**Background**

A toy brand that sells online wants a battery walking toy robot for children from three years. It joins a series of figures that all stand 170 mm tall. The supplied character art has a claw for the right hand, a fist for the left, and different armour on each side. Most returns in this class are toys that arrive broken, stop walking, or lose a small part.

The maker is an injection moulder of toys that assembles by hand. A slide in a mould must be justified, and the final line has no soldering irons.

**Goals**

- One press starts it, and the next stops it. It lights up and walks forward on tables and hard floors at 35 mm/s or more.
- Head and arms are posed by hand and stay put. Each hand holds a 10 g accessory with the arm stretched out.
- A leg that is held or forced while it walks does no damage.
- Ex-works cost is at most 6 US dollars without cells, at 100,000 a year.

**Constraints**

- Height 170 mm. With its arms down, it fits inside a carton of 140 x 95 x 195 mm.
- At most 250 g with cells.
- Supply is 3 V from two AAA cells (IEC LR03, up to 10.5 x 44.5 mm). They can be reached only with a tool, and a reversed cell must do no harm.
- EN 71-1 and EN 62115 apply. Nothing that a child can grip may come off or break at a pull of 90 N.
- It survives drops from 0.9 m onto a hard floor.

The designer's answer:

**What the loads come to**

I design for 225 g, so 2.2 N on the floor.

- Shoulder: a 10 g tool 87.5 mm out gives 8.6 mN m. An 18 g arm with its weight 45 mm out adds 8, so the joint must hold 17 mN m.
- Elbow: the tool is 57 mm out, and with the forearm that makes about 8 mN m.
- Abuse: 90 N on anything that can be gripped. This, not walking, sizes legs and fastenings.

**Walking without falling over**

1. **Both feet stay on the floor.** A robot that lifts its feet must first bring its weight over one of them. The feet stand 46 mm apart, so it would sway about 6 mm to each side just to reach a foot's inner edge, where it is on the point of tipping. Driven wheels would be simpler, but the legs would stand still. Here the legs swing against each other, and one-way wheels in the soles turn the swing into travel.

2. **The soles stay level.** A foot fixed to a leg that swings 5 degrees would lift one end of its 31 mm wheelbase by 2.7 mm. Each leg therefore has two links of 88 mm, on pins 15 mm apart, which form a parallelogram. The weight falls between them, so play in the bores does not let the body rock.

3. **The swing sets the speed.** A crank throw of 2 mm, 23 mm under the hip, moves each foot 7.6 mm either way. One turn carries the robot 30.5 mm. At 96 rpm that is 49 mm/s. A 12-tooth ratchet can let a 10 mm wheel roll back 2.6 mm before it locks, and 0.2 mm of play round the eccentric and as much round the crank's journal cost 1.5 mm a stroke, which leaves 36 mm/s at 3 V.

**One motor between two legs**

4. **One motor drives both legs.** Steering isn't asked for, and a second motor and gear train would work against the 6 dollars. Arms and head are posed by hand, so no wire enters a limb.

5. **The motor stands upright above the gears.** The leg links start 9.7 mm from the middle, and the gears lie between them. A 25 mm motor lying centred across would put its pinion more than 12.5 mm out, beyond the links' inner faces. Upright, its shaft comes down on the middle line, and a crown gear turns the drive through 90 degrees.

6. **The reduction is 78:1:** 8:24, then 10:28, 10:29 and 10:32, all module 0.5. The motor's 0.6 mN m x 78 x 0.65 gives 30 mN m at the crank. If a foot's wheels jammed and it slid under half the weight at a friction of 1, the legs would need 1.1 N x 15.3 mm = 17 mN m, plus about 8 for friction in the eccentrics.

7. **A clutch guards the gears.** At stall the motor would put 2 x 78 x 0.65 = 101 mN m into the crank of a held leg. Three spring arms on the clutch hub click out of notches in the output gear at about 40 mN m, an estimate to be tested. The motor then keeps turning.

8. **The cranks are eccentrics.** A 9 mm eccentric leaves room for the steel shaft to run on inside it, under the leg's load. A dog on each crank enters a notch in the hub, so the two can only stand opposite.

**Legs that get pulled**

9. **The links are nylon 66 with 50% glass, 4.4 mm thick.** Nylon 6 with 30% would break at 68 N sideways, and thicker links would run into the torso's lower screw bosses. Thigh and shin are ABS shells closed round them. A leg pulled sideways leans on a rail in the belt. Two 3 mm steel pins pass through the gear case and carry both legs, so the pins' heads and clips hold a leg that is pulled outward.

**Arms that stay where they are put**

10. **Shoulders click.** An acetal leaf spring rides on a 12-notch wheel and holds about 50 mN m (estimate) against the 17 needed. The axes rise outward by 3.5 and 5 degrees, so that the hands pass the legs.

11. **Elbows, swivels, neck and claw rub.** A screw draws the upper arm's fork onto the forearm's tongue. O-rings brake the rest.

**Cells, switch and light**

12. **The cells lie across the back.** The chest is 34 mm high, too low for a 44.5 mm cell standing up. The door has two tabs and a captive M2 screw in a steel nut. Each plus contact lies 0.6 mm behind the bay's lips, where a reversed cell's flat end can't reach it.

13. **Three keyed plugs.** Cells, motor and lamp are wired on the bench, and each plug fits only its own socket on the board. A latching switch behind the belly button and a 0.35 A resettable fuse are in series with the cells. The lamp's wires run up the hollow neck.

**Making**

- Shells: ABS, which takes drops better than polystyrene, with walls of 1.3 to 1.6 mm. They are moulded in halves that part along each limb, so that bosses and pins lie in the direction of pull. Only the feet (ankle holes) and the knee guards (dimples) need slides. The ankle's pins lie across the pull, so theirs stay. The dimples are only for looks: unless the buyer says that the art needs them, they must go.
- Gears, cranks, wheels, pawls, jaws and click parts: moulded acetal, which runs on steel pins without bushes. Gates on running faces are sunk 0.5 mm.
- Links: moulded nylon 66 with 50% glass, with a stepped parting.
- Visor: polished polycarbonate. Earpiece: TPU. Treads: TPE.
- Contacts: stamped steel strip, nickel plated. Cell springs: coiled steel wire, nickel plated. Board: FR4 with one copper side. Crankshaft: cold-headed steel, zinc plated.
- Feet, soles, wheels, cranks, jaws and click parts each serve every place from one shape, which saves moulds.
- Bought: size 130 motor, flashing LED, switch, sockets and plugs, pins, E-clips, O-rings, 25 tapping screws, and the door's screw and nut.

**Assembly and service**

1. Press the gear axles into the right half of the case. Add crankshaft, gears, motor and clutch, screw on the left half, and press on the left crank.
2. Pin each foot to its links, add the sole with its wheels and pawls, and close thigh and shin. Cement the knee guard across the shin's seam.
3. Pass the hip pins through right leg, case and left leg, and clip them.
4. Close arms and head as units.
5. Glue the fan to the torso's front, and lay this on its face. Fit springs and board, then chassis, arms and head, and plug in each group.
6. Screw on the back from behind with four screws. Fit cells and door.

Four screws, two of them under the cells, open the torso for service. The thighs are bonded, so a damaged leg is replaced whole.

**Check against the brief**

- Start, stop and light: met, the latching switch feeds motor and lamp.
- No soldering on the final line: met, all three groups plug in.
- Head and arms stay as posed: to be tested.
- Height: met, 170 mm.
- Carton: met, about 120 x 84 x 170 mm at full stride, in 140 x 95 x 195.
- Mass: estimated at 225 g; to be weighed.
- Speed: 36 to 49 mm/s worked out at 3 V, against 35; to be tested, also with part-used cells. The soles clear the floor by only 0.8 mm, so carpet will stop it.
- 10 g in each hand: 17 mN m against about 50 at the shoulder, and 8 against about 30 at the elbow; to be tested.
- Held leg: clutch torque to be tested. At either end of its swing a forced leg can't turn the crank, so the clutch won't slip; what shaft and eccentric then bear has to be worked out.
- Largest cells: met, the bay is 10.8 mm deep and 22.6 high for two of 10.5, and a length of 44.5 leaves the springs 3.8 mm.
- Cells behind a tool: met. Reversed cell: met, it makes no contact.
- 90 N on small parts, head and arms, and along a leg: to be tested. The earpiece's 3 mm peg sees 13 MPa.
- 90 N sideways on a foot: open, the leg link alone is too weak on paper. Pulled at ankle height, where it leaves the rail, the link sees 90 x 74.7 / (14.4 x 4.4² / 6) = 145 MPa. Moist nylon 66 with 50% glass bears about 170, where nylon 6 with 30% bears about 110. Under its jog the link is only 9.9 mm wide and sees 144, or 178 if the pull is at the sole, 12 mm lower, and the corners there are sharp. It must be widened and rounded at the jog. The rail takes 90 x 88 / 13.3 = 595 N, for which the belt is still to be worked out. Before release the links must hold 90 N sideways in a pull test, with the nylon moist.
- Drops and the rest of both standards: to be tested.
- Cost: not costed; parts, moulding and handwork must be priced against the 6 dollars before release. One motor, passive arms, shared shapes and few slides serve it.

design.py (build123d, millimetres) builds the pieces and their assembly, and ends with product, the parts list, where each made piece names the folder of its shop programs. Its other words: bodies: what moves as one, the first standing still; joins: how the copies of a body hold; joints: a tree, each at 0 in the pose drawn; stops: copies that meet at the end of a range; loops: pins that close a linkage; couples: gears, screws, belts and cables; followers: pushed along until they touch; rolls: how it runs on the floor; springs: their two ends; cables: drawn only; order: each copy with the way it comes from, and how far; show: about six seconds of the product at work; along: threaded on before the wire is fixed; bends: pressed aside as the other moves; yearly: how many are made in a year; spec: the ratings, loads, sizes and flows of such a product; drives: what moves each axis; tools: tool points with their payload. Part 1 of 4:

FILE: design.py
"""Battery walking toy robot, 170 mm high. It faces -y; its own left is +x."""
import math
from functools import cache

from build123d import *


# Moulding
WALL, RIB = 1.6, 1.1
DRAFT, SKIN_DRAFT, SEAT_DRAFT = 1, 2.2, 0.6
GATE_SINK, HUB_GATE_R, RIM_GATE = 0.5, 1.5, (6.5, 22.5)  # a gate on a running face lies in a recess
PLAY = 0.2  # between mouldings that run on each other
GRIP = 0.08  # interference of press fits
RING_CORD, RING_GAP = 1, 0.8  # O-rings of 50 Shore A brake neck and swivels (greased) and the pincer (dry)

# Fastenings: 2.3 mm pan-head tapping screws, moulded dowels and ISO 2338 pins
SCREW_D, SCREW_LONG, SCREW_SHORT = 2.3, 8, 6
PILOT_D, CLEAR_D, BOSS_D, WELL_D, TUBE_D, SCREW_SEAT = 1.9, 2.6, 4.6, 4.8, 6.8, 1.5
DOWEL_D, DOWEL_LONG, SOCKET_D = 2, 2.6, 4.2
PIN_D, PIN_BORE = 2, 2.15
PIN_LONG, WHEEL_AXLE_LONG = 14, 16
KNURL_D, KNURL_LONG, KNURL_HOLE = 2.24, 2.3, 2.04  # over the crests, at one end of the gears' axles and the ankle pins
LEAD_IN = 0.3  # chamfer of bores and shaft ends
E_CLIPS = {"hip": (1.9, 4.5, 0.5), "door": (1.5, 4, 0.4)}  # DIN 6799: groove, outside, thickness

# Axes
NECK_Z = 141.8
ARM_X, SHOULDER_Z, UPPER_ARM, SPLAY = 42, 130, 30.5, {1: 3.5, -1: 5}  # the left and the right shoulder's rise
LEG_X, LEG_Y, HIP_Z, LEG = 23, -3, 104, 88
CRANK_DROP, CRANK_R = 23, 2
PIVOTS_Y = LEG_PIVOT_Y, LEVEL_PIVOT_Y = 8.5, -6.5  # of the two links, from the leg's middle; the robot's weight falls between them
STUD_Z = -40  # the pincer's axis, under the elbow
NECK_RANGE, ELBOW_RANGE, PINCER_RANGE, BUTTON_TRAVEL = 45, 90, 30, 1.5

SIDES = {"left": 1, "right": -1}
HEAD_TURN, LIFTS, BENDS = -12, {"left": 18, "right": 7}, {"left": 18, "right": 12}
SWING = math.degrees(math.atan2(CRANK_R, CRANK_DROP))
STRIDE = LEG * math.sin(math.radians(SWING))
ANKLE_Z = HIP_Z - LEG * math.cos(math.radians(SWING))

# Torso; rows are (z, half width, depth, fullness)
CHEST_FRONT = [(109.5, 23, 17, (0.8, 0.6)), (112.5, 26.6, 21.3, (0.8, 0.56)), (118, 29.2, 25.6, (0.8, 0.54)), (124, 29.8, 27.5, (0.8, 0.54)), (131, 29.8, 26.5, (0.8, 0.54)),
               (137, 28.8, 24.5, (0.8, 0.54)), (140.3, 23, 22.5, (0.8, 0.58)), (143.5, 14, 17, (0.85, 0.7))]
FLANK_X = 27.5
CHEST_BACK = [(z, u, depth, 0.85) for (z, u, *_), depth in zip(CHEST_FRONT, (12, 14, 16, 17, 17, 17, 17, 16))]
WAIST_FRONT = [(96, 19, 20.5, (0.72, 0.58)), (108, 19.8, 21, (0.72, 0.58)), (123, 21, 21.5, (0.72, 0.6))]
WAIST_BACK = [(z, u, 17, 0.8) for z, u, *_ in WAIST_FRONT]
BELLY = [(104, 8, 22.3, (0.9, 0.7)), (106.5, 12, 23.5, (0.9, 0.7)), (112, 14.5, 24.2, (0.9, 0.7)), (122, 15.3, 24.2, (0.9, 0.7))]
CHEST_ARCH = [(17.5, 106), (15.5, 112, 8), (9.5, 118.3, 10), (0, 120, 20)]
BELT = [(8.3, 86.3, 95.8, 25.3, 20), (18, 93.2, 101.6, 15.3, 15.5), (22, 96.2, 103.3, 6, 7.5)]  # x, bottom, top, depth in front and behind
CROTCH_HALF, CROTCH_Z, CROTCH_DEPTHS = 9.3, (67.5, 98), {"front": (18.3, 23.3), "back": (11, 18)}
COLLAR_HALF, COLLAR_Z = 10.8, NECK_Z
BIB = [(COLLAR_HALF, 145), (COLLAR_HALF - 0.3, 139, 6), (6.5, 133.6, 7), (0, 132, 7)]
BIB_WINDOW, BACK_LUG = (3.9, 6.9, 136.2, 138.4), (14.5, 17.6, 133, 141.5)
BREAST_RIB_X, BREAST_RIB_Z = (20, 24.2), (126.6, 129)
BREAST_SLOT = [(-23, 135.7), (-18.5, 137.4), (-18.5, 138.7), (-23, 137)]
BREAST_STUDS = [((18.6, 138.7), 5, 19.6), ((22.8, 136.2), 5.6, 18.6)]  # place, diameter, depth of the face
INTAKE_Z, INTAKES = 131.3, [(8.5, 27.1), (14.3, 25.9)]  # x, depth of the face
PORT_D, WAIST_PORTS = 4, [((15.2, 108), 17.2), ((13, 104.1), 18.3)]
BELLY_LINES = [[(x - 0.25, low), (x + 0.25, low), (x + 0.25, high), (x - 0.25, high)] for x, low, high in ((0, 107, 109), (-3, 115, 119), (3, 115, 119))]
BELLY_PLATE = [(6.3, 106.4, 3.4), (10, 110, 5.4), (11, 115), (11, 120.5)]
CHEST_LINE, WAIST_RIB = [(18, 116.2), (26.4, 115.2), (26.4, 115.7), (18, 116.7)], [(13.5, 101), (16.6, 101), (18, 108.4), (15, 108.4)]
WAIST_RIB_FACE = 13.4
BUCKLE_HALF, BUCKLE_Z, BUCKLE_FACE, BUCKLE_PITCH = 5.8, (95.4, 102.2), 23.2, 2.3
CROTCH_PLATE = [(70, 3.6, 19.7), (87, 4.8, 23.3)]  # z, half width, depth
CROTCH_NOTCH, CROTCH_FLUTE = (-3.2, 3.2, 81, 85.6), [(5.2, 85.6), (5.6, 73.5), (6.1, 73.5), (7.9, 85.6)]
BUTTON_Z, BUTTON_D, BUTTON_SEAT, BUTTON_TIP = 112, 6, 21.9, 27.8
FAN_AT, FAN_D, FAN_FACE, FAN_TURN, FAN_BLADES = (-15.8, 128), 18.6, 29, 24, 10
HOSE = [(-10, 126.3, 29.4), (-3, 126.3, 30.2), (4, 126.3, 30.2), (9.6, 125.8, 29.7), (14, 123.2, 28.5), (16.4, 119.8, 26.6)]  # x, z, depth of its crown
HOSE_D, FAN_BACK, FAN_FOOT = 5.4, 11, 20.5
FAN_PEGS = [(FAN_AT, 21.5), (HOSE[2][:2], 25)]  # place and depth of the tip
TORSO_SCREWS, PILOT_DEEP = [(s * x, z) for x, z in ((12.9, 122.5), (18, 99.3)) for s in (1, -1)], 8
TORSO_DOWELS = [(s * 15, 138.6) for s in (1, -1)]

# Battery bay for two IEC LR03 (AAA) cells
CELL_D, CELL_LONG, CELL_PITCH = 10.3, 44.3, 11
BAY_Z, BAY_HALF_X, BAY_HALF_Z, BAY_FLOOR, DOOR_Y, DOOR_T = 122.5, 24.7, 11.3, 11.2, 22, 2
CELL_Y, CELL_Z = BAY_FLOOR + 5.35, (BAY_Z + CELL_PITCH / 2, BAY_Z - CELL_PITCH / 2)
DIVIDER_X, DIVIDER_HIGH = (16.5, 21.5), 3.5  # two ribs between the cells keep each pip in line with its contact
DOOR_TAB_X, DOOR_TAB_WIDE, DOOR_SCREW_Z, DOOR_GRIP_Z = 8, 6, 106, (113, 115, 117)
DOOR_SCREW_LONG, DOOR_THREAD_LONG, DOOR_RECESS_Y = 8, 2.4, 18.8  # captive screw M2, with a groove behind its thread
DOOR_CLIP_Y, DOOR_CLIP_ROOM = DOOR_RECESS_Y + 0.2, 0.6  # the screw backs out 3.2, clear of the torso, before its E-clip meets the door
NUT_AF, NUT_HIGH, NUT_Y = 4, 1.6, DOOR_Y + DOOR_T - DOOR_SCREW_LONG  # ISO 4032 M2
STRIP, CONTACT_WIDE, CONTACT_HIGH, CONTACT_SLOT, CONTACT_LAP, BARB = 0.3, 7.2, 10.5, 0.5, 0.7, 0.14
DIMPLE_D, DIMPLE_HIGH, PLUS_RECESS = 2.4, 0.5, 0.6  # a plus contact lies so far behind its lips, where a cell's flat end can't reach it
COIL_WIRE, COIL_D, COIL_TURNS, COIL_FREE, COIL_FITTED = 0.45, 5.4, 3, 7.5, 4  # the springs at the minus ends: 3.9 N, and 5.3 N when solid
PLUS_X = BAY_HALF_X - STRIP - DIMPLE_HIGH
TAG_WIDE, TAG_ASIDE, TAG_DROP, TAG_REACH, TAG_LONG, TAG_BEND, TAG_HOLE = 2.4, 1.5, 0.9, 11, 6.5, 0.4, 1.2  # the tags step in under the cells, to where the iron has room
TAG_Z = (CELL_Z[0] + TAG_ASIDE, CELL_Z[1] - TAG_ASIDE)

# Board and its latching switch
BOARD_Y, BOARD_T, BOARD_R, BOARD_HOLE_X = -13.2, 1, 1, 7.6
BOARD = [(10, -4.5), (10, 13.5), (16.2, 13.5), (16.2, 23.1), (5, 23.1), (5, 18.5)]  # half of it, from the switch; its ears carry the sockets, beside the motor
PLUGS = {"Cell": ("PH", 2, (-12.9, 16)), "Motor": ("ZH", 2, (12.9, 15.7)), "Lamp": ("ZH", 3, (-12.9, 21.1))}  # JST series, ways, place; none fits another's socket
JST = {"PH": (2, 3.9, 4.5, 6, 8), "ZH": (1.5, 3, 3.5, 4.5, 5.6)}  # pitch, length beyond the pins, width, height, height with the plug
SWITCH_SIDE, SWITCH_HIGH, PLUNGER_D, PLUNGER_TIP = 8, 4.5, 3, 9.3
BUTTON_BACK = BUTTON_SEAT - 1.3  # its flange stays clear of the seat, so that the switch comes all the way out
WIRE_D, WIRE_BEND = 0.8, 2.5
NECK_WAY_Y, NECK_WAY_Z, WIRE_SLIT, HEAD_GRIP_Z = 11, 136.9, 1.5, 9.4  # a slit rib in the head grips the lamp's two wires

# Head, from the neck's base; rows are (z, half width, depth, fullness)
HELMET = [(3.7, 10.8, 10.8, 0.6), (7.2, 11.8, 12.3, 0.6), (12.2, 12.8, 14.2, 0.58), (16.2, 13.2, 15.3, 0.56), (19.2, 13, 14.8, 0.55), (23.2, 11.2, 12, 0.55), (26.2, 7.6, 8, 0.55), (28.2, 1.6, 1.6, 0.55)]
CHEEK = [(5.2, 11.6, 9.5, 0.8), (11, 13.2, 11, 0.85), (19.8, 14.4, 11.8, 0.88)]
NECK_R, NECK_STEM_R, NECK_FLANGE_R, NECK_FLANGE_Z = 9.8, 6.8, 8.6, (-3.8, -2.45)
NECK_RING_BORE, NECK_RING_Z = 13.5, NECK_FLANGE_Z[1] + RING_GAP / 2
LENS = [(1.6, 18.7), (6.2, 18, 0.8), (9.2, 23.4, 1.5), (6.6, 25.8, 1.5), (2.8, 26.8, 0.8)]
CREST = [(1, 3.4, 24, 27.2, 28.15), (8, 3.2, 20, 25, 27.3), (14.2, 1.9, 18.7, 22.5, 25.9), (18.5, 0.8, 23.5, 24.1, 25)]  # depth, half width, foot, eaves, ridge
AERIAL_AT, AERIAL_D, AERIAL_TIP = (7.6, 22.6), 4.6, 12.6
MOUTH, GILLS = [(2.3, 7.2, 6), (1.8, 5.2, 5.4)], [(2.8, 8.8), (3.9, 7.9), (5, 7)]
NECK_LUG_R, NECK_STOP_X = 11.5, 10.3  # the lug's flanks meet two ribs at the torso's seam
FACE_FLOOR, FACE_Z, FACE_HALF = 6.5, (3.5, 12, 15.7), (6.4, 9.2, 10.2)  # chin, under and over the visor
HEAD_SCREW, HEAD_DOWELS = (0, 21), [(s * 8.3, 8) for s in (1, -1)]
LED_Z, LED_SEAT = 13.8, 1.3
EAR_X, EAR_Z, EAR_TILT, EAR_D, EAR_PEG_D = 13.9, 13.4, 28, 9, 3
EAR_FLANGE_D, EAR_FLANGE_X = 5.6, (-4.9, -3)  # on the peg of the earpiece (95 Shore A), trapped inside the head's two halves
CHIN_HOSE = [(1.4, -2.5, 1, 4.1), (1.3, -6, 1.4, 3.8), (0.3, -10, 1.6, 3.3), (-0.7, -12.2, 1.5, 2.5), (-2.2, -14.2, 1.3, 1.5),
             (-6.2, -17.3, 1.2, 1.2), (-10.3, -19, 1.2, 1.2), (-12.8, -19.4, 1.4, 1.4), (-14.1, -19.6, 1, 1)]  # from the ear: x, y, half thickness, half height

# Shoulders, from their axis
ROUND_POD = [(-13.5, 10, 11, 10), (-9, 12.3, 13.2, 12.8), (-3, 13.8, 16, 13.8), (3, 13.8, 18.2, 13.8),
             (7, 12.5, 15.2, 13.1), (10, 10.6, 11.6, 11.4), (12, 9.2, 9.5, 9.6)]  # z, half depth, out, in
BOX_POD = [(-13.5, -8.5, 11.5, 10.6, 9.6), (-7, -11.8, 15, 11, 11.5), (3, -11.8, 15, 11, 11.5), (12, -7, 13.6, 8, 11)]  # z, front, back, out, in
POD_FLOOR, POD_TOP, POD_FACE = -13.5, 12, 13.9
SCOOP, SCOOP_FLOOR, SCOOP_PEG_Y, POD_LINE_Z = [(6.2, 4.2, 1), (9, 1.4, 2), (16, 1.4), (16, 9), (8.6, 9, 2)], 6.2, 10.4, 5.2
POD_PLATE, POD_RIVETS = [(5.2, -12), (6.4, -2.8)], [(3.8, -5, 14.8), (3.8, -10.2, 12)]
POD_BLOCK, POD_BLOCK_FACE = (-6, 7.5, -5, 4.5), 17
POD_SCREW, POD_DOWELS = (7.9, -3), [(-6.3, -3), (2.6, 6.5)]
STUB_D, STUB_END, STUB_HEX, STUB_HEX_LONG = 9, 18.4, 5.5, 3
DETENT_D, DETENT_T, DETENT_NOTCHES, DETENT_DEEP = 13, 5, 12, 0.6
JOURNAL_D, JOURNAL_LONG, BEARING_RIB, SHOULDER_PLAY = 7.4, 1.8, 1.3, 0.15  # the detent wheel's journal is the arm's second bearing
LEAF_T, LEAF_LONG, LEAF_END, LEAF_PRELOAD, TANG = 1.25, 11, 1.4, 0.1, (2, 2.5)
HANDLE_Y, HANDLE_TOP, HANDLE_D = (-4, 10.4), 17.4, 3.6
HANDLE_NOTCH, POD_SLOT = [(-10.5, 7.5), (-8.4, 7.5), (-6, 12.6), (-7.8, 12.6)], (-5, 4.5, 8, 9.8)
CAP_D, CAP_HIGH, CAP_SPIGOT_D = (18.4, 13.6), (2.3, 4.5), 12

# Upper arms: the outside as (radius, z, corner radius)
SWIVEL_R, SWIVEL_FLANGE_R, SWIVEL_FLANGE_Z = 4.8, 6.4, (POD_FLOOR + WALL + RING_GAP, -9.7)
SWIVEL_RING_BORE, SWIVEL_RING_Z = 9.5, SWIVEL_FLANGE_Z[0] - RING_GAP / 2
CUP_ARM = [(8.5, -24.8, 2), (9.4, -15.4), (10.2, -15.4), (10.2, POD_FLOOR)]
RINGED_ARM = [(7.9, -24.2, 1.7), (7.9, -21.9, 0.5), (7.1, -21.3), (8, -20.7, 0.5), (8, -17.3, 1), (6.9, -16.5), (6.9, POD_FLOOR)]
ELBOW_D, FORK_HALF, TONGUE_HALF, ELBOW_SEAT = 13.2, 6.5, 2.6, 3.9
WING_R, WING_HALF, WING_ANGLES, ARM_DOWEL = 4.6, 28, (135, 315), (0, -18.5)

# Forearms and hands, from the elbow
VENTED_FOREARM = [(-27, 7.3, 10, 0.68), (-18, 7.6, 10, 0.66), (-12, 7.8, 10.3, 0.64), (-8, 6.2, 9.3, 0.6), (-5.2, 3.6, 6.5, 0.6)]  # z, half depth, half width, fullness
RINGED_FOREARM = [(12.1, -32.2, 0.8), (12.1, -29.2, 0.8), (11.2, -28.7), *((11.2 - dr, z + dz) for z in (-24.4, -22.4) for dr, dz in ((0, -0.35), (0.3, 0), (0, 0.35))), (11.2, -20.3, 0.6), (9.6, -19.5), (10.4, -16, 6), (10.4, -11.5, 4), (4.7, -5.4)]
FOREARM_STEP = [(8.6, -10.4), (11, -10.7), (11, -6), (8, -6)]
FOREARM_VENTS, FOREARM_PEGS = {"left": (-16.2, -19.2, -22.2), "right": (-11.9, -14.7)}, [((-4.4, -9.4), 10.4), ((0.8, -10.4), 12.4)]
HAND_GUARD = [(-5.3, -34.4, 2), (1.1, -34.4, 2), (3.7, -27, 3), (3.3, -9.2, 2), (-5.3, -9.2, 2), (-6.7, -27, 3)]
HAND_BLOCK = [(-44.5, 7.8, 11.1), (-31.2, 7.4, 9.8)]  # z, half depth, half width; it begins inside the forearm's last ring
FOREARM_SCREW, FOREARM_DOWEL = {"left": (0, -18.5), "right": (0, -23.3)}, (0, -11.5)
WRIST = (3.5, 3, 5.2)  # half width and half depth of the fist's stem, half width of its flange
FIST = [(-5.5, -27.3), (6.6, -27.3), (6.8, -34.4, 0.5), (10.2, -35, 1.2), (10.2, -41.3), (1.5, -43.8), (-6.5, -39.5), (-7.8, -33)]
FIST_GRIP, FINGERS = (-2.1, 2.1, -38.6, -31.8), [(2.4, 5.2, 7.8), (2.6, 5.2)]
THUMB, THUMB_LINES = [(-6.6, -32.8), (-2.6, -31.4), (-2.6, -38.5), (-5.6, -37.8)], (-33.8, -35.6)
JAW = [(0, 2.9), (8.3, -1), (10.5, -4.5), (11.3, -13.2), (6, -18.4), (0, -18.4), (0, -16.2), (3.8, -15.8), (7.3, -11.8), (7, -5.8), (3, -3.3), (0, -3.3)]
JAW_HALF, JAW_HUB_D, JAW_TAIL, STUD_D, STUD_HEAD_D = 2.2, 6.8, (1.5, 6), 3, 5.2
JAW_RING_DEEP = 1.1

# Legs, standing straight: y from the hip, z from the floor
THIGH_IN = 3  # the thigh's seam lies so far inside the shin's
THIGH = [(56.8, -11, 9, 8, 8.8), (63, -11.6, 10.3, 9.7, 10.6), (71, -12.5, 11, 10, 12), (78, -16, 11.5, 10.2, 12.5),
         (84, -16, 11.2, 10, 11.8), (88, -14, 10.2, 7, 10.3), (90.6, -10.4, 8.2, 3.8, 7.8), (92.7, -3.5, 3.5, 1.4, 2.6)]  # z, front, back, in, out
THIGH_LINE_Z, THIGH_LINES = (82.4, 83), {"outer": [(-11.7, 82.7), (-11.1, 82.7), (-9.4, 73), (-6, 66), (-6.5, 65.7), (-10, 72.8)], "inner": [(-9.8, 69), (-9.2, 69), (-6, 62), (-6.6, 62)]}
THIGH_DOWEL, THIGH_CAP_Z = (-12.7, 80), 89.4
THIGH_WINDOW = [(-9, 68), (6.2, 68), (7.7, 75), (7.7, 83.6), (13, 98), (-11, 98), (-11, 75)]  # the links come in here
SHIN_TOP, KNEE_Y, KNEE_Z, KNEE_PEG_Z, KNEE_PEG_D = 56.5, -12.8, 45, 51, 2.6
SHIN_HEM = [(-30, 24.6), (-16, 22.6, 12), (-3, 10.4, 7), (7, 9.2, 6), (13, 20.6, 3), (24, 22.5)]
FACETED_SHIN = [(8, -21, 16, 15.3, (8, 5), (5, 4)), (24, -23, 16, 15, (9, 8), (5, 4)), (32, -19, 13.8, 12, (7, 6), (4, 4)),
                (37, -18.6, 16.2, 12.5, (7, 6), (4, 4)), (45, -19, 17.5, 13.5, (7, 6), (4, 4)), (SHIN_TOP, -17, 11, 12.5, (5, 5), (4, 4))]
ROUND_SHIN = [(8, -21, 20.5, 15.8, (0.74, 0.74, 0.12)), (24, -21, 20.5, 15.2, (0.68, 0.68, 0.2)), (32.5, -18, 16, 13, (0.62, 0.62, 0.2)),
              (40, -19, 19.5, 15.8, (0.55, 0.55, 0.22)), (47, -19.3, 18.5, 15.6, (0.55, 0.55, 0.2)), (SHIN_TOP, -16.5, 11.5, 12, (0.6, 0.6, 0.1))]
SHIN_OUTER = 12  # the right calf is flatter on its outer side, where the pincer passes
CALF_PAD, SHIN_VENT_Z = [(-14.8, 41.6), (-10.6, 44.4), (-4, 39, 4), (-2.6, 31.4), (-8.5, 34.8)], (31.4, 33.8, 36.2)
CUFFS = {"left": [(-26, 6), (24, 6), (24, 26.6), (11.5, 24.6, 3), (7, 20.4, 4), (-5, 19.8, 6), (-14, 26, 8), (-26, 29)],
         "right": [(-26, 6), (19, 6), (19, 25.6), (11.5, 24, 3), (7, 19.8, 4), (-5, 19.2, 6), (-15.5, 25.8, 6), (-26, 28.8)]}
CALF_DISC, CALF_LINE = (-12.5, 6.5, 30, 49), (8.4, 9, 23.6, 31)
CALF_PLATE = [(-10, 55), (-11.6, 44), (-6.7, 31), (8.6, 31.6), (12.4, 44), (5.5, 55)]
SHIN_STRIPS, SHIN_TILES = {"left": (28.8, 42, 3.8), "right": (28.2, 38.5, 4.6)}, {"left": (-14, -10, 26.6, 30.4), "right": (-17, -13.4, 26.8, 30)}  # the strip in front: from, to, half width
SHIN_BLOCKS, CUFF_DIMPLE, ANKLE_BOSS = [(-17.7, 37), (-18.2, 31.8)], (-8, 25), {"left": (0.5, 16), "right": (0.5, 15)}
SHIN_RIVETS = [((-6.5, 51.5), 12.4), ((5, 50), 12.5), ((-10.5, 44.5), 12.9), ((10, 43), 12.7), ((8, 36), 11.9)]  # place, floor
SHIN_SCREWS, SHIN_WINDOW = [(10, 44), (-12.5, 28)], (-8.5, 5.9)
DOMED_GUARD = [(45.3, 9.5, 6, 0.6), (49, 11, 9, 0.62), (57, 11, 9.3, 0.62), (61, 10, 8.3, 0.58), (65.3, 8, 6.6, 0.55), (68, 4.8, 4, 0.55), (69, 1.6, 1.5, 0.55)]
POINTED_GUARD = [(45.3, 10, 7.5, (0.55, 0.45)), (52, 10.3, 11, (0.55, 0.42)), (60, 9.3, 12.4, (0.6, 0.42)), (66, 7.8, 11.3, (0.6, 0.5)), (69.5, 5.4, 8.3, 0.55), (71.3, 2.4, 3.5, 0.55)]
KNEE_BLAZE, KNEE_BAND = [(1.6, 51), (2.4, 59, 3), (4, 64, 1.5), (0, 68.2, 1.5)], [(12.6, 47), (12.6, 53.5), (7, 57.6, 8)]
KNEE_FLUTES, KNEE_FLUTE_Z = (-5, -2.5, 0, 2.5, 5), (50.5, 56.4)
KNEE_EAR_Z, KNEE_EAR_D, KNEE_EAR_X = 60.6, 6.6, 10.4
KNEE_RIB_Z, KNEE_RIB_ROOT = SHIN_TOP - 0.2 - RIB, 0.6  # a rib across each guard lies along the top of its seat; rim, peg and rib are solvent-cemented to both halves of the shin

# Links
LINK_T, LINK_X, LINK_LOW_X, LINK_JOG_Z, LINK_JOG_RISE = 4.4, 9.7, 18.8, (75, 67.5), 2  # x of the inner face, over and under its jog
LEG_LINK = [(6.2, HIP_Z), (-3.6, 92.6), (-7.2, 86.5), (-7.2, 78), (-4.3, 68), (-4.3, 56), (-2.2, 42), (6.6, HIP_Z - LEG),
            (10.4, HIP_Z - LEG), (5.8, 40), (5.4, 56), (5.6, 67), (7.2, 75), (7.2, 84), (10.6, 93), (11, HIP_Z)]
LEVEL_LINK, LEVEL_HALF = [(LEVEL_PIVOT_Y, HIP_Z), (LEVEL_PIVOT_Y, 100), (-9.1, 88), (-9.1, 76.5), (LEVEL_PIVOT_Y, 66.5), (LEVEL_PIVOT_Y, HIP_Z - LEG)], 1.5  # it bows round the eccentric
POCKET_WALL, POCKET_TOP = 3.5, (89.2, 86.4)  # the leg link swells behind the eccentric's pocket
HIP_AXLE_D, HIP_BORE, HIP_HUB_D, HIP_HUB_END, HIP_HEAD, HIP_TIP = 3, 3.1, 6.2, LINK_X + LINK_T, (4.5, 1), 1.6
RAIL_X = HIP_HUB_END + 0.4  # a leg that is pulled sideways leans on the belt here
ECCENTRIC_D, ECCENTRIC_X, CRANK_JOURNAL_D, CRANK_BOSS_X = 9, (9.5, 13.4), 6.4, 8.3
SHAFT_AF, SHAFT_HALF, SHAFT_TURN = 3, 12.4, 30  # a flat of the hexagon looks toward each eccentric's thin side
DOG, DOG_LONG = (1.7, 2.6, -0.8, 0.8), 1.1  # a dog on each crank finds a notch in the clutch hub, so that the two stand opposite
THIGH_STUDS, SHIN_STUDS, LINK_STUD_D = [(0, 64), (0, 60.3)], [(1, 50), (4.2, 33)], 2.2
ANKLE_HUB_D, ANKLE_HALF, ANKLE_BOSS_HALF = 4.8, 4.3, 2.1

# Feet, from the floor under the ankle: half of the plan at each height
SOLE_Z = 0.8  # the wheels stand out by so much
FOOT = {3.7: [(7.6, -37), (13, -28.4), (15.8, -19), (16.6, -9.5), (16.6, 6), (12.8, 30.5)],
        7.5: [(6.8, -35.8), (12.1, -27.8), (14.4, -19), (14.5, -9.5), (14.2, 6), (12, 28.8)],
        14: [(8, -19), (10.5, -17.3), (11.9, -14.5), (12.1, -9.5), (11.6, 6), (10.3, 24.3)],
        18.6: [(6.5, -17.6), (8.2, -16.3), (9.1, -14), (9.3, -9.5), (9, 6), (7, 17.5)]}
FOOT_RAIL, FOOT_RAIL_SIDE = [(3.7, -36.6), (7.4, -36.6), (11, -16.5), (6.2, -16.5)], [(-36.5, 4), (-35.3, 8.3, 1), (-17.9, 15.8), (-15, 15.8), (-15, 4)]  # in plan, and from the side
FOOT_CREASE = [(3.7, 16.2, -19.4), (7.5, 14.9, -18.7), (14, 11.6, -16.4)]  # z, x, y of its ridge
INSTEP, TOE_CAP = [(6, 5.6, -31.4), (11.6, 5.3, -30), (20.2, 4.9, -19)], (-3, 3, -37.3, -33)
SOLE_NOTCH = (-7.5, 4.5, 2)  # from, to, depth
WHEEL_Y, WHEEL_D, RIM_D, TREAD_X, WHEEL_HALF = (-17, 14), 10, 7.4, (-4.4, 3.6), 6.3
TREAD_STRETCH = 0.11  # on the radius
RATCHET_TEETH, RATCHET_R, PAWL_AT, PAWL_ANGLE, TRUNNION_D = 12, (3.3, 4.2), (6.5, 5), 75, 1.8
PAWL_LIFT, PAWL_STOP_Z = 18, 11.6
CHEEK_X, SOLE_SCREWS, SOLE_SEAT = (6.5, 8.2), [(s * 9.2, 1) for s in (1, -1)], 2.9

# Drive: size 130 motor, gears of module 0.5
MODULE, SHIFT, BACKLASH, CENTRE_PLAY = 0.5, 0.3, 0.06, 0.05
ADDENDUM = {SHIFT: 0.9, -SHIFT: 1.1}  # of pinions and wheels, in modules
PINION_TEETH, CROWN_TEETH, SMALL_TEETH, WHEEL_TEETH = 8, 24, 10, (28, 29, 32)
RATIO = CROWN_TEETH / PINION_TEETH * math.prod(z / SMALL_TEETH for z in WHEEL_TEETH)
MOTOR_Y, MOTOR_Z, CROWN_Z = -2, 110.8, 98.8
MOTOR_D, MOTOR_FLATS, MOTOR_LONG, MOTOR_BOSS_D, MOTOR_SHAFT = 20, 15, 25, (6, 10), 7.3  # the shaft is ordered knurled and to this length, so that it clears the crown's pinion
MOTOR_RPM, MOTOR_TORQUE, MOTOR_STALL, GEAR_EFFICIENCY = 7500, 0.0006, 0.002, 0.65  # N m
CASE_IN, CASE_OUT, CASE_SEAT, AXLE_SEAT, AXLE_FLOOR, HUB_D, HUB_HALF = 5.9, 7.2, 2, 4.3, 6.8, 3.9, 5.7
CROWN_X, GEAR_X = (-3.9, -2.8, -1.7, 0.35), [(-1.15, 0.35, 2.5), (0.9, 2.5, HUB_HALF), (3.3, 4.75, 5.55)]  # gears that pass each other stay 0.25 apart at the ends of their float
PINION_LONG, PINION_FLOOR = 4.5, 0.9
SLEEVE_D, CLUTCH_X, CLUTCH_ARM_R, CLUTCH_ARM_ANGLE, CLUTCH_ARMS = 5.3, (3.2, 4.65), (4.3, 5.6), 88, 3
CLUTCH_R, CLUTCH_NOTCHES, CLUTCH_PRELOAD, CLUTCH_TORQUE = (5.8, 6.1), 12, 0.04, 0.04  # bore and notches' floor; it slips at so many N m
CLUTCH_NOTCH = (-3.5, -1.5, 1.5, 10.5)  # degrees at which its steep driving flank and its long back begin and end
CASE = [(-10, 108), (-13, 106.5, 1), (-13.8, 100), (-17, 94, 4), (-17, 85, 6), (-16.3, 73.5, 3), (-8, 70.6, 6), (3, 70.6, 6), (7.6, 77.5, 5), (12.5, 86, 6), (12.5, 103, 3), (6, 108)]
HIP_AXLES = [(LEG_Y + y, HIP_Z) for y in PIVOTS_Y]
CASE_SCREWS, CASE_DOWELS = [(9, 99), (-12.9, 76.1)], [(7.6, 81.6), (-11.5, 100)]
CASE_PEGS = {"front": [(99, 16.4), (83, 17.1)], "back": [(95, 12.6), (78, 9.7)]}  # z, and how far the shoulder lies from the torso's seam
CASE_PEG_D, CASE_PEG_LONG = 2.8, 2
CRADLE_Y, CRADLE_FOOT_Z, CRADLE_WALL = (MOTOR_Y - 8, MOTOR_Y + 8), 107.2, 1.3  # the cradle's foot lies in the case's roof, out to its side walls

# ---------------------------------------------------------------- sketches and drafted bodies
# A side is three directions: u and v in the parting plane, and w, the way the cavity leaves.
X, Y, Z = Vector(1, 0, 0), Vector(0, 1, 0), Vector(0, 0, 1)
LEFT, RIGHT = (Y, Z, X), (Y, Z, -X)
FRONT, BACK = (X, Z, -Y), (X, Z, Y)
UP, DOWN = (X, Y, Z), (X, Y, -Z)
CUT, KEEP = Mode.SUBTRACT, Mode.INTERSECT


def tan(angle):
    return math.tan(math.radians(angle))


def polar(r, angle, centre=(0, 0)):
    return centre[0] + r * math.cos(math.radians(angle)), centre[1] + r * math.sin(math.radians(angle))


def spot(side, u, v, w=0):
    return side[0] * u + side[1] * v + side[2] * w


def sideways(side):
    """The same side, for rows that follow each other along u."""
    return side[1], side[0], side[2]


def rect(u0, u1, v0, v1):
    return [(u0, v0), (u1, v0), (u1, v1), (u0, v1)]


def flipped(points):
    return [(-p[0], *p[1:]) for p in reversed(points)]


def both(points):
    """A symmetric outline from its half on +u."""
    return [*points, *flipped([p for p in points if p[0]])]


def outline(side, points, w=0, r=0, inset=0):
    """A polygon at height w, moved in by inset; its corners have the radius r, or their own third number."""
    flat = [Vector(*p[:2]) for p in points]
    sense = math.copysign(1, sum(a.cross(b).Z for a, b in zip(flat, flat[1:] + flat[:1])))
    bends = []
    for k, p in enumerate(flat):
        a, b = (p - flat[k - 1]).normalized(), (flat[(k + 1) % len(flat)] - p).normalized()
        p += Z.cross(a + b) * (sense * inset / (1 + a.dot(b)))
        radius, turn = points[k][2] if len(points[k]) > 2 else r, math.acos(max(-1, min(1, a.dot(b))))
        if radius:
            radius = max(radius - inset * math.copysign(1, sense * a.cross(b).Z), 0.15)
            leg = radius * math.tan(turn / 2)
            bend = [p - a * leg, p + (b - a).normalized() * (radius / math.cos(turn / 2) - radius), p + b * leg]
        bends.append([spot(side, q.X, q.Y, w) for q in (bend if radius else [p])])
    edges = []
    for here, following in zip(bends, bends[1:] + bends[:1]):
        edges += [Edge.make_three_point_arc(*here)] if len(here) > 1 else []
        edges.append(Edge.make_line(here[-1], following[0]))
    face = Face(Wire(edges))
    return face if face.normal_at().dot(side[2]) > 0 else -face


def disc(side, at, d, w=0):
    normal = side[0].cross(side[1])
    return Face(Wire.make_circle(d / 2, Plane(spot(side, *at, w), side[0], normal if normal.dot(side[2]) > 0 else -normal)))


def sector(side, at, r, start, end, w=0):
    centre, first, middle, last = (spot(side, *polar(radius, angle, at), w) for radius, angle in ((0, 0), (r, start), (r, (start + end) / 2), (r, end)))
    return Face(Wire([Edge.make_line(centre, first), Edge.make_three_point_arc(first, middle, last), Edge.make_line(last, centre)]))


def hexagon(across_flats, turn=0):
    return [polar(across_flats / math.sqrt(3), turn + 60 * k) for k in range(6)]


def slab(side, points, w0, w1, r=0, draft=DRAFT, edge=0):
    """An outline drawn from w0 to w1, where it is smaller by the draft and has its edge broken."""
    lean, way = abs(w1 - w0) * tan(draft), math.copysign(1, w1 - w0)
    levels = [(w0, 0), (w1 - way * edge, lean), (w1 - way * edge * 0.3, lean + edge * 0.3), (w1, lean + edge)] if edge else [(w0, 0), (w1, lean)]
    return Solid.make_loft([outline(side, points, w, r, inset).outer_wire() for w, inset in levels], ruled=True)


def turned(side, at, profile):
    """A profile of (radius, w) revolved about the pull."""
    section = outline((side[0], side[2], side[1]), [(at[0] + p[0], *p[1:]) for p in profile], at[1])
    return Solid.revolve(section, 360, Axis(spot(side, *at), side[2]))


def peg(side, at, d, w0, w1, draft=DRAFT, edge=0):
    """A pin, boss or hole of diameter d at w0, drafted toward w1."""
    return turned(side, at, [(0, w0), (d / 2, w0), (d / 2 - abs(w1 - w0) * tan(draft), w1, edge), (0, w1)])


def barrel(side, profile, u=0, angle=180):
    """The half on this side of a profile of (radius, v), listed from low to high, revolved about a line in the parting plane. Its ledges are coned for draft."""
    points = [(0, profile[0][1]), *profile, (0, profile[-1][1])]
    coned = [list(p) for p in points]
    for k, (a, b) in enumerate(zip(points, points[1:])):
        if a[1] == b[1]:
            coned[k + (b[0] > a[0])][1] += (b[0] - a[0]) * tan(SKIN_DRAFT)
    section = outline(side, [(u + p[0], *p[1:]) for p in coned])
    return Solid.revolve(section, angle, Axis(spot(side, u, 0), side[0].cross(side[2])))


def rod(side, d, v0, v1, u=0, angle=180):
    """Half a round pin or hole that lies in the parting plane."""
    return barrel(side, [(d / 2, v0), (d / 2, v1)], u, angle)


def arch(side, v, u0, u1, high, full, tilt):
    """Half a section, from u0 over the crown to u1. full is (flank, crown, more at u1): 0.55 an ellipse, 1 nearly square."""
    middle, quarters = (u0 + u1) / 2, []
    for u, way, more in ((u0, 1, 0), (u1, -1, full[2])):
        flank, crown = (full[0] + more) * high, full[1] + more
        knee = u + way * flank * tan(SKIN_DRAFT)
        quarters.append([(u, 0), (knee, flank), (middle + crown * (knee - middle), high), (middle, high)][::way])
    curves = [Edge.make_bezier(*(spot(side, u, v + w * tan(tilt), w) for u, w in poles)) for poles in quarters]
    return Wire([*curves, Edge.make_line(spot(side, u1, v), spot(side, u0, v))])


def faired(rows, count):
    """Rows at even steps, on curves that pass through the given ones and never overshoot them."""
    steps = [math.hypot(b[0] - a[0], max(abs(q - p) for p, q in zip(a[1:4], b[1:4]))) for a, b in zip(rows, rows[1:])]
    rates = [[(q - p) / h for p, q in zip(a, b)] for a, b, h in zip(rows, rows[1:], steps)]
    slopes = [rates[0], *([2 * p * q / (p + q) if p * q > 0 else 0 for p, q in zip(a, b)] for a, b in zip(rates, rates[1:])), rates[-1]]
    out = []
    for i in range(count):
        s, k = i * sum(steps) / (count - 1), 0
        while k < len(steps) - 1 and s > steps[k]:
            s, k = s - steps[k], k + 1
        t, h = s / steps[k], steps[k]
        out.append([(1 + 2 * t) * (1 - t) ** 2 * a + t * (1 - t) ** 2 * h * p + t * t * (3 - 2 * t) * b + t * t * (t - 1) * h * q for a, b, p, q in zip(rows[k], rows[k + 1], slopes[k], slopes[k + 1])])
    return out


def walled(rows, wall, through):
    """The rows of the room that a wall leaves inside (or of a layer laid on, if negative); it runs out at the ends named in through."""
    fine, size = faired(rows, 400), abs(wall)
    low, high = rows[0][0] + (-0.5 if "low" in through else wall), rows[-1][0] - (-0.5 if "high" in through else wall)
    out = []
    for row in faired([r for r in fine if low <= r[0] <= high], 13):
        v = low if not out else high if len(out) == 12 else row[0]
        near = [(r, math.copysign(math.sqrt(size ** 2 - (r[0] - row[0]) ** 2), wall)) for r in fine if abs(r[0] - row[0]) <= size]
        inner, outer = (max, min) if wall > 0 else (min, max)
        out.append([v, inner(r[1] + t for r, t in near), outer(r[2] - t for r, t in near), outer(r[3] - t for r, t in near), *row[4:]])
    return out


def half(side, rows, wall=0, through=(), tilts=(SKIN_DRAFT, -SKIN_DRAFT), ruled=False):
    """Half a sculpted body, lofted through rows (v, u0, u1, height, fullness); its flat ends lean by tilts. With wall: the room inside it."""
    rows = [(*r[:4], *((*r[4], 0)[:3] if isinstance(r[4], tuple) else (r[4], r[4], 0))) for r in rows]
    if not ruled:
        rows = walled(rows, wall, through) if wall else faired(rows, 13)
    share = [(r[0] - rows[0][0]) / (rows[-1][0] - rows[0][0]) for r in rows]
    return Solid.make_loft([arch(side, *r[:4], r[4:], tilts[0] + (tilts[1] - tilts[0]) * s) for r, s in zip(rows, share)], ruled)


def facets(side, rows, r=0, wall=0, tilts=(SKIN_DRAFT, -SKIN_DRAFT)):
    """Half a faceted body through rows (v, u0, u1, height, corner0, corner1); a corner is the (u, w) that its bevel takes off."""
    wires = []
    for v, u0, u1, high, (du0, dw0), (du1, dw1) in rows:
        tilt = tilts[0] + (tilts[1] - tilts[0]) * (v - rows[0][0]) / (rows[-1][0] - rows[0][0])
        u0, u1, high, lean = u0 + wall, u1 - wall, high - wall, tan(SKIN_DRAFT)
        du0, dw0, du1, dw1 = (max(d - 0.6 * wall, 1) for d in (du0, dw0, du1, dw1))
        points = [(u0, 0, 0), (u0 + (high - dw0) * lean, high - dw0), (u0 + du0, high), (u1 - du1, high), (u1 - (high - dw1) * lean, high - dw1), (u1, 0, 0)]
        wires.append(outline((side[0], side[2] + side[1] * tan(tilt), side[1]), points, v, r).outer_wire())
    return Solid.make_loft(wires, ruled=True)


def wide(rows):
    """Rows (v, half width, height, fullness) of a symmetric body."""
    return [(v, -u, u, *rest) for v, u, *rest in rows]


def lay_on(side, rows, outlines, high, w0, r=0.5, **how):
    """Raises outlines on the sculpted face, or sinks them if high is negative."""
    if high > 0:
        layer = half(side, rows, -high, **how)
        add([layer & slab(side, points, w0, 40, r, 0.7) for points in outlines])
    else:
        floor = half(side, rows, -high, **how)
        add([slab(side, points, w0, 40, r, -DRAFT) - floor for points in outlines], mode=CUT)


# ---------------------------------------------------------------- features that the shells share
# A shell is its skin, which the cavity forms, less its room, which the core forms; so bosses and ribs are cut from the room.
def shell(skin, room):
    with BuildPart() as part:
        add(skin)
        add(room, mode=CUT)
    return part.part


def screw_wells(side, spots, seat=SCREW_SEAT):
    add([peg(side, at, WELL_D, seat, 30, -SEAT_DRAFT) for at in spots], mode=CUT)


def screw_tubes(side, spots, seat=SCREW_SEAT):
    add([peg(side, at, TUBE_D, -1, 30, -SEAT_DRAFT) for at in spots], mode=CUT)
    add([peg(side, at, CLEAR_D, 0, seat + 1, 0) for at in spots])


def bosses(side, spots, deep, tip=0, d=BOSS_D, hole=PILOT_D, draft=SEAT_DRAFT):
    add([peg(side, at, d, tip or -1, 30, -SEAT_DRAFT) for at in spots], mode=CUT)
    add([peg(side, at, hole, max(tip - 0.5, 0), deep, draft) for at in spots])


def dowels(side, spots, d=DOWEL_D):
    add([peg(side, at, d, 0, -DOWEL_LONG, 0, 0.4) for at in spots])


def dowel_posts(side, spots):
    add([peg(side, at, DOWEL_D + 0.8, -1, 30, -SEAT_DRAFT) for at in spots], mode=CUT)


def dowel_sockets(side, spots, deep):
    bosses(side, spots, deep, d=SOCKET_D, hole=DOWEL_D + 0.15)


# ---------------------------------------------------------------- torso
def chest(side):
    return wide(CHEST_FRONT if side is FRONT else CHEST_BACK)


def belt(side, wall=0, step=0):
    """The V-shaped belt; step sets it back and up, for the band along its upper edge."""
    rows = [(x - (wall + step) * (k > 0), low + 1.2 * wall + 2 * step, high - 1.2 * wall + step, (front if side is FRONT else back) - 1.2 * (wall + step), 0.95) for k, (x, low, high, front, back) in enumerate(BELT)]
    return half(sideways(side), [*flipped(rows), *rows], ruled=True)


def hips(side, wall=0):
    """What fills the V of the belt."""
    (x0, low0, _, front0, back0), (x1, low1, *_) = BELT[:2]
    deep, top = (front0 - 1.3 * wall if side is FRONT else back0) - 4.6 - wall, 97.8 + 2 * wall
    rows = [(x0 - 0.5, low0 + 0.7 + wall, top, deep, 0.95), (x1 - 1 - wall, low1 + 0.2 + 0.4 * wall, top, deep - 8, 0.95)]
    return half(sideways(side), [*flipped(rows), *rows], ruled=True)


def crotch(side, wall=0):
    depths = CROTCH_DEPTHS["front" if side is FRONT else "back"]
    return facets(side, [(z + wall * (k == 0), -CROTCH_HALF, CROTCH_HALF, deep, (2.6, 2.6), (2.6, 2.6)) for k, (z, deep) in enumerate(zip((CROTCH_Z[0], BELT[0][2] - 3), depths))], 0.7, wall)


def arch_outline(grow=0):
    return both([(x + grow * (x > 0), z + grow, *r) for x, z, *r in CHEST_ARCH])


def bay_outline(grow=0):
    return rect(-BAY_HALF_X - grow, BAY_HALF_X + grow, BAY_Z - BAY_HALF_Z - grow, BAY_Z + BAY_HALF_Z + grow)


def mirrored(points):
    return [points, flipped(points)]

@cache
def torso_skin(side):
    with BuildPart() as skin:
        add(half(side, chest(side)))
        add(slab(side, rect(-FLANK_X, FLANK_X, 100, 150), -1, 35), mode=KEEP)
        if side is FRONT:
            lay_on(side, chest(side), [both(BIB)], -0.5, 6, 0)
            lay_on(side, chest(side), mirrored(rect(*BIB_WINDOW)), -1, 15)
            lay_on(side, chest(side), [rect(*BREAST_RIB_X, z, z + 1.3) for z in BREAST_RIB_Z], 0.6, 12)
            lay_on(side, chest(side), [BREAST_SLOT], -0.5, 9, 0)
            lay_on(side, chest(side), mirrored(CHEST_LINE), -0.3, 6, 0)
            add(slab(side, arch_outline(), -1, 35, 0, -DRAFT), mode=CUT)
        add(slab(side, rect(-COLLAR_HALF - 0.4, COLLAR_HALF + 0.4, COLLAR_Z, 150), -1, 35, 0.8, -DRAFT), mode=CUT)
        add(half(side, wide(WAIST_FRONT if side is FRONT else WAIST_BACK), ruled=True))
        add([belt(side), crotch(side)])
        add([belt(side, step=1.2), hips(side)])
        if side is FRONT:
            add(half(side, wide(BELLY)))
            lay_on(side, wide(BELLY), [both(BELLY_PLATE)], 0.4, 17, 0)
            lay_on(side, wide(BELLY), BELLY_LINES, -0.1, 20, 0)
            add([slab(side, points, 5, WAIST_RIB_FACE, 0.5, edge=0.4) for points in mirrored(WAIST_RIB)])
            add(slab(side, rect(-4.2, 4.2, BUTTON_Z - 3.6, BUTTON_Z + 3.6), BUTTON_SEAT + 1.3, 30, 0.8, -5), mode=CUT)
            add(slab(side, rect(-BUCKLE_HALF, BUCKLE_HALF, *BUCKLE_Z), 17, BUCKLE_FACE, 0.4))
            flutes = [BUCKLE_PITCH * (k - 1.5) for k in range(4)]
            add([slab(side, rect(x - 0.3, x + 0.3, BUCKLE_Z[0] + 1.9, BUCKLE_Z[1] + 0.5), BUCKLE_FACE - 0.5, BUCKLE_FACE + 0.1, 0, -25) for x in flutes], mode=CUT)
            add([peg(side, at, PORT_D, 11, deep, edge=0.3) for at, deep in WAIST_PORTS])
            add([peg(side, at, PORT_D - 1.8, deep - 1, deep + 1, -5) for at, deep in WAIST_PORTS], mode=CUT)
            add([peg(side, at, d, 8, deep, 4, 0.8) for at, d, deep in BREAST_STUDS])
            add([peg(side, at, 2.2, deep - 0.5, deep + 0.8, 4, 0.6) for at, _, deep in BREAST_STUDS])  # their pips
            add([slab(side, rect(x - 2.1, x + 2.1, INTAKE_Z - 1.6, INTAKE_Z + 1.6), 20, deep, 0.5, 3) for x, deep in INTAKES])
            add([slab(side, rect(x - 1.1, x + 1.1, INTAKE_Z - 2, INTAKE_Z + 0.6), deep - 2, deep + 1, 0.2, -3) - half(side, chest(side), -0.15) for x, deep in INTAKES], mode=CUT)  # hoods, open below
            add(facets(side, [(z, -x, x, deep, (0.8, 0.8), (0.8, 0.8)) for z, x, deep in CROTCH_PLATE]))
            add(slab(side, rect(*CROTCH_NOTCH), 18, 24, 0.4, -DRAFT) - crotch(side, 0.1), mode=CUT)
            add([slab(side, points, 16, 24, 0, -DRAFT) - crotch(side, 0.5) for points in mirrored(CROTCH_FLUTE)], mode=CUT)
        else:
            bay_low, bay_top, door_half = BAY_Z - BAY_HALF_Z, BAY_Z + BAY_HALF_Z, BAY_HALF_X + 0.3
            backpack = both([(BAY_HALF_X - 2, bay_low - 1.6), (BAY_HALF_X + 2.1, bay_low + 2.2), (BAY_HALF_X + 2.1, bay_top + 2.9)])
            add(slab(side, backpack, 1, DOOR_Y + DOOR_T, 2.5, SEAT_DRAFT, 0.6))
            add(slab(side, rect(-4.6, 4.6, DOOR_SCREW_Z - 4, bay_low), 12, DOOR_Y, 2))
            add([slab(side, points, 12, 21, 1) for points in mirrored(rect(*BACK_LUG))])
            add(slab(side, rect(-12, 12, BELT[0][2] - 2, BELT[0][2] + 2), 0, 15.8))  # joins the waist to the belt
            add(slab(side, rect(-door_half, door_half, 95, bay_top + 0.3), DOOR_Y, 30, 0.5, -DRAFT), mode=CUT)
            rib_x, slot_x = PLUS_X - PLUS_RECESS, BAY_HALF_X - CONTACT_SLOT
            add(slab(side, rect(-rib_x, rib_x, bay_low, bay_top), BAY_FLOOR, 25, 0.5, -SEAT_DRAFT), mode=CUT)
            divider = rect(*DIVIDER_X, BAY_Z - RIB / 2, BAY_Z + RIB / 2)
            add([slab(side, points, BAY_FLOOR, BAY_FLOOR + DIVIDER_HIGH, 0.4, SEAT_DRAFT) for points in mirrored(divider)])
            slots = [(1, BAY_Z, CELL_PITCH + CONTACT_WIDE), *((-1, z, CONTACT_WIDE) for z in CELL_Z)]
            for s, z, long in slots:  # T-slots of the contacts
                tee = [(rib_x - 1, long / 2 - CONTACT_LAP), (slot_x, long / 2 - CONTACT_LAP), (slot_x, long / 2 + 0.05), (BAY_HALF_X, long / 2 + 0.05)]
                add(slab(side, [(s * x, z + t * dz) for t in (1, -1) for x, dz in tee[::t]], BAY_FLOOR, 25, 0, -SEAT_DRAFT), mode=CUT)
            for z in TAG_Z:  # ways of the tags through the floor
                extrude(outline(side, rect(-BAY_HALF_X, TAG_REACH + 1 - BAY_HALF_X, z - TAG_WIDE / 2 - 0.15, z + TAG_WIDE / 2 + 0.15), BAY_FLOOR), -WALL, mode=CUT)
            add(slab(side, rect(-2.3, 2.3, DOOR_SCREW_Z - 8, DOOR_SCREW_Z + 2.3), DOOR_RECESS_Y, 25, 2.2, -DRAFT), mode=CUT)  # the screw's thread and clip slide out here with the door
            screw_wells(side, TORSO_SCREWS)
            dowels(side, TORSO_DOWELS)
    return skin.part


def socket(s):
    """The left (1) or right (-1) shoulder's centre; its axis rises outward, so that the hand passes the leg."""
    return Pos(s * ARM_X, 0, SHOULDER_Z) * Rot(Y=-s * SPLAY[s])


def detent(s):
    return socket(s) * Pos(-s * (STUB_END + DETENT_T / 2), 0, 0)


def tang_outline(grow=0):
    top = -DETENT_D / 2 - 0.3
    return rect(-DETENT_T / 2 - grow, DETENT_T / 2 + grow, top - TANG[0] - grow, top + grow)


@cache
def torso_room(side):
    with BuildPart() as room:
        add(half(side, chest(side), WALL))
        add(slab(side, rect(WALL - FLANK_X, FLANK_X - WALL, 100, 150), -1, 35), mode=KEEP)
        if side is FRONT:
            add(slab(side, arch_outline(WALL), -1, 35, 0, -DRAFT), mode=CUT)
            add(slab(side, rect(-8, 8, 135, 139.5), 19.6, 35, 1, -DRAFT), mode=CUT)  # backs the bib's windows
        add(slab(side, rect(-COLLAR_HALF - 2, COLLAR_HALF + 2, COLLAR_Z - WALL, 150), -1, 35, 0.8, -DRAFT), mode=CUT)
        add(half(side, [(z + 1.5 * (k == 0), -u + WALL, u - WALL, deep - WALL, full) for k, (z, u, deep, full) in enumerate(WAIST_FRONT if side is FRONT else WAIST_BACK)], ruled=True))
        add([belt(side, WALL), crotch(side, WALL - 0.1)])
        add(hips(side, WALL))
        # ways out for cranks and links
        crank_z, sweep = HIP_Z - CRANK_DROP, ECCENTRIC_D / 2 + CRANK_R + 0.4
        ways = [(rect(6, 11, crank_z - sweep, 93), sweep - LEG_Y, 5.4), (rect(LINK_X - 0.6, RAIL_X, crank_z, 99.4), 15.4, 9.6)]
        add([slab(side, rect(*sorted((s * (RAIL_X - 0.3), s * (RAIL_X + 1.4))), 88, 99), -1, 30, 0, -SEAT_DRAFT) for s in (1, -1)], mode=CUT)  # rails from the belt up to the screws
        add([slab(side, points, 0, front if side is FRONT else back, 0.5, SEAT_DRAFT) for way, front, back in ways for points in mirrored(way)])
        # bearings of neck and shoulders; each detent wheel lies between the two of its arm
        add(rod(side, 2 * NECK_STEM_R + PLAY, COLLAR_Z - 3, COLLAR_Z + 3))
        inner = STUB_END + DETENT_T + PLAY
        for s in (1, -1):
            for d, ends in ((STUB_D, (12, STUB_END - PLAY)), (JOURNAL_D, (inner, inner + BEARING_RIB))):
                x0, x1 = sorted(-s * end for end in ends)
                add(slab(side, rect(x0, x1, -STUB_D / 2 - 1.6, STUB_D / 2 + 1.6), -1, 30, 0.5, -SEAT_DRAFT).moved(socket(s)), mode=CUT)
                add(rod(sideways(side), d + SHOULDER_PLAY, x0 - 1, x1 + 1).moved(socket(s)))
        for z, shoulder in CASE_PEGS["front" if side is FRONT else "back"]:
            bosses(side, [(0, z)], shoulder + CASE_PEG_LONG + 0.3, shoulder + 0.1, CASE_PEG_D + 2.2, CASE_PEG_D + 0.2)
        if side is FRONT:
            add(half(side, wide(BELLY), WALL))
            reliefs = [(RAIL_X, HIP_HUB_D / 2 + 0.3), (RAIL_X + HIP_HEAD[1], HIP_HEAD[0] / 2 + 0.2), (RAIL_X + HIP_TIP + 0.1, HIP_AXLE_D / 2 + 0.2)]  # clear the front axle's hubs, head, clip and tip
            add([slab(side, points, 0, r - HIP_AXLES[1][0], 0.8, SEAT_DRAFT) for x, r in reliefs for points in mirrored(rect(LINK_X, x, HIP_Z - r, HIP_Z + r))])
            add(peg(side, (0, BUTTON_Z), 11, BUTTON_SEAT, 30), mode=CUT)
            add(peg(side, (0, BUTTON_Z), BUTTON_D + 0.4, BUTTON_SEAT - 1, 30, 0))
            add([peg(side, at, DOWEL_D + 0.1, deep - 2, 32, 0) for at, deep in FAN_PEGS])
            rest = MOTOR_Z + MOTOR_LONG + 0.3
            add([slab(side, points, 0.3 - CRADLE_Y[0], 30, 0, -SEAT_DRAFT) for points in mirrored(rect(4.5, 7.8, rest, rest + RIB))], mode=CUT)  # rests of the motor's cradle
            add([slab(side, tang_outline(RIB), LEAF_LONG, 30, 0.5, -SEAT_DRAFT).moved(detent(s)) for s in (1, -1)], mode=CUT)  # sockets of the detent springs
            extrude([outline(side, tang_outline(-GRIP / 2), LEAF_LONG - 1).moved(detent(s)) for s in (1, -1)], TANG[1] + 1, side[2])
            bosses(side, [(s * BOARD_HOLE_X, BUTTON_Z) for s in (1, -1)], 20, BOARD_T - BOARD_Y)
            x, z = TORSO_SCREWS[2]
            add([slab(side, points, -1, 30, 0, -SEAT_DRAFT) for points in mirrored(rect(x, x + 5, z - 2, z + 4))], mode=CUT)  # tie the lower bosses to the belt
            bosses(side, TORSO_SCREWS, PILOT_DEEP)
            dowel_sockets(side, TORSO_DOWELS, 14)
        else:
            add(slab(side, bay_outline(WALL), BAY_FLOOR - 1.5, 30, 1, -DRAFT), mode=CUT)
            tab_way = rect(DOOR_TAB_X - DOOR_TAB_WIDE / 2 - 0.4, DOOR_TAB_X + DOOR_TAB_WIDE / 2 + 0.4, BAY_Z + BAY_HALF_Z - 0.6, BAY_Z + BAY_HALF_Z + 2)
            add([slab(side, points, 5, DOOR_Y + 0.1, 0, SEAT_DRAFT) for points in mirrored(tab_way)])
            add(peg(side, (0, DOOR_SCREW_Z), 2.3, 14, DOOR_RECESS_Y + 1, 0))
            extrude(outline(side, hexagon(NUT_AF - GRIP), 14).moved(Pos(0, 0, DOOR_SCREW_Z)), NUT_Y + NUT_HIGH - 14)  # the nut is pressed in from inside
            neck_stop = rect(NECK_STOP_X, NECK_STOP_X + 1.5, NECK_Z + NECK_FLANGE_Z[0] + 0.1, 143)
            add([slab(side, points, -1, 30, 0, -SEAT_DRAFT) for points in mirrored(neck_stop)], mode=CUT)
            add([peg(side, (0, -DETENT_D / 2 - 1.7), 2.6, LEAF_END + 0.4, 30, -SEAT_DRAFT).moved(detent(s)) for s in (1, -1)], mode=CUT)  # keep the detent springs in
            screw_tubes(side, TORSO_SCREWS)
            dowel_posts(side, TORSO_DOWELS)
    return room.part


def make_torso_front():
    return shell(torso_skin(FRONT), torso_room(FRONT))


def make_torso_back():
    return shell(torso_skin(BACK), torso_room(BACK))


def door_clip_room():
    return peg(BACK, (0, DOOR_SCREW_Z), E_CLIPS["door"][1] + 0.4, DOOR_Y, DOOR_Y + DOOR_CLIP_ROOM)


def make_battery_door():
    half_x, top = BAY_HALF_X + 0.1, BAY_Z + BAY_HALF_Z + 0.1
    bottom = BAY_Z - BAY_HALF_Z - 1.3
    with BuildPart() as door:
        extrude(outline(BACK, both([(4.2, DOOR_SCREW_Z - 3.6, 2), (4.2, bottom), (half_x - 2.2, bottom), (half_x, bottom + 2.2), (half_x, top)]), DOOR_Y, 0.6), DOOR_T, taper=2)
        extrude([outline(BACK, points, DOOR_Y - 1.2, 0.5) for points in mirrored(rect(DOOR_TAB_X - DOOR_TAB_WIDE / 2, DOOR_TAB_X + DOOR_TAB_WIDE / 2, top - 1.3, top + 1.3))], 1.2)
        add([slab(BACK, rect(-8, 8, z, z + 0.8), DOOR_Y + DOOR_T - 0.3, DOOR_Y + 3, 0.3, -10) for z in DOOR_GRIP_Z], mode=CUT)
        extrude(disc(BACK, (0, DOOR_SCREW_Z), 2.3, DOOR_Y), DOOR_T, mode=CUT)
        add(door_clip_room(), mode=CUT)
    return door.part


FAN_SIDE = (Vector(*polar(1, -FAN_TURN)), Z, -Y)  # the fan's face follows the breast; it is drawn along y


def fan_drum(d, w0, w1, draft=DRAFT, edge=0):
    small = d - 2 * abs(w1 - w0) * tan(draft)
    levels = [(d, w0), (small, w1 - edge), (small - 2 * edge, w1)] if edge else [(d, w0), (small, w1)]
    return Solid.make_loft([disc(FAN_SIDE, (0, 0), size, w).outer_wire().moved(Pos(FAN_AT[0], 0, FAN_AT[1])) for size, w in levels], True)


def hose_section(k, along=0, grow=0):
    """The hose across its path, at point k and so far along: a round crown on drafted flanks."""
    (x0, z0, w0), (x1, z1, w1) = HOSE[max(k - 1, 0)], HOSE[min(k + 1, len(HOSE) - 1)]
    way, (x, z, crown) = Vector(x1 - x0, 0, z1 - z0), HOSE[k]
    r, top = HOSE_D / 2 + grow, crown + grow + along * (w1 - w0) / way.length
    way = way.normalized()
    points = both([(r + (top - FAN_BACK) * tan(1.5), FAN_BACK, 0), (r, top, r * 0.95)])
    return outline((way.cross(Y), -Y, way), points).moved(Pos(Vector(x, 0, z) + way * along))
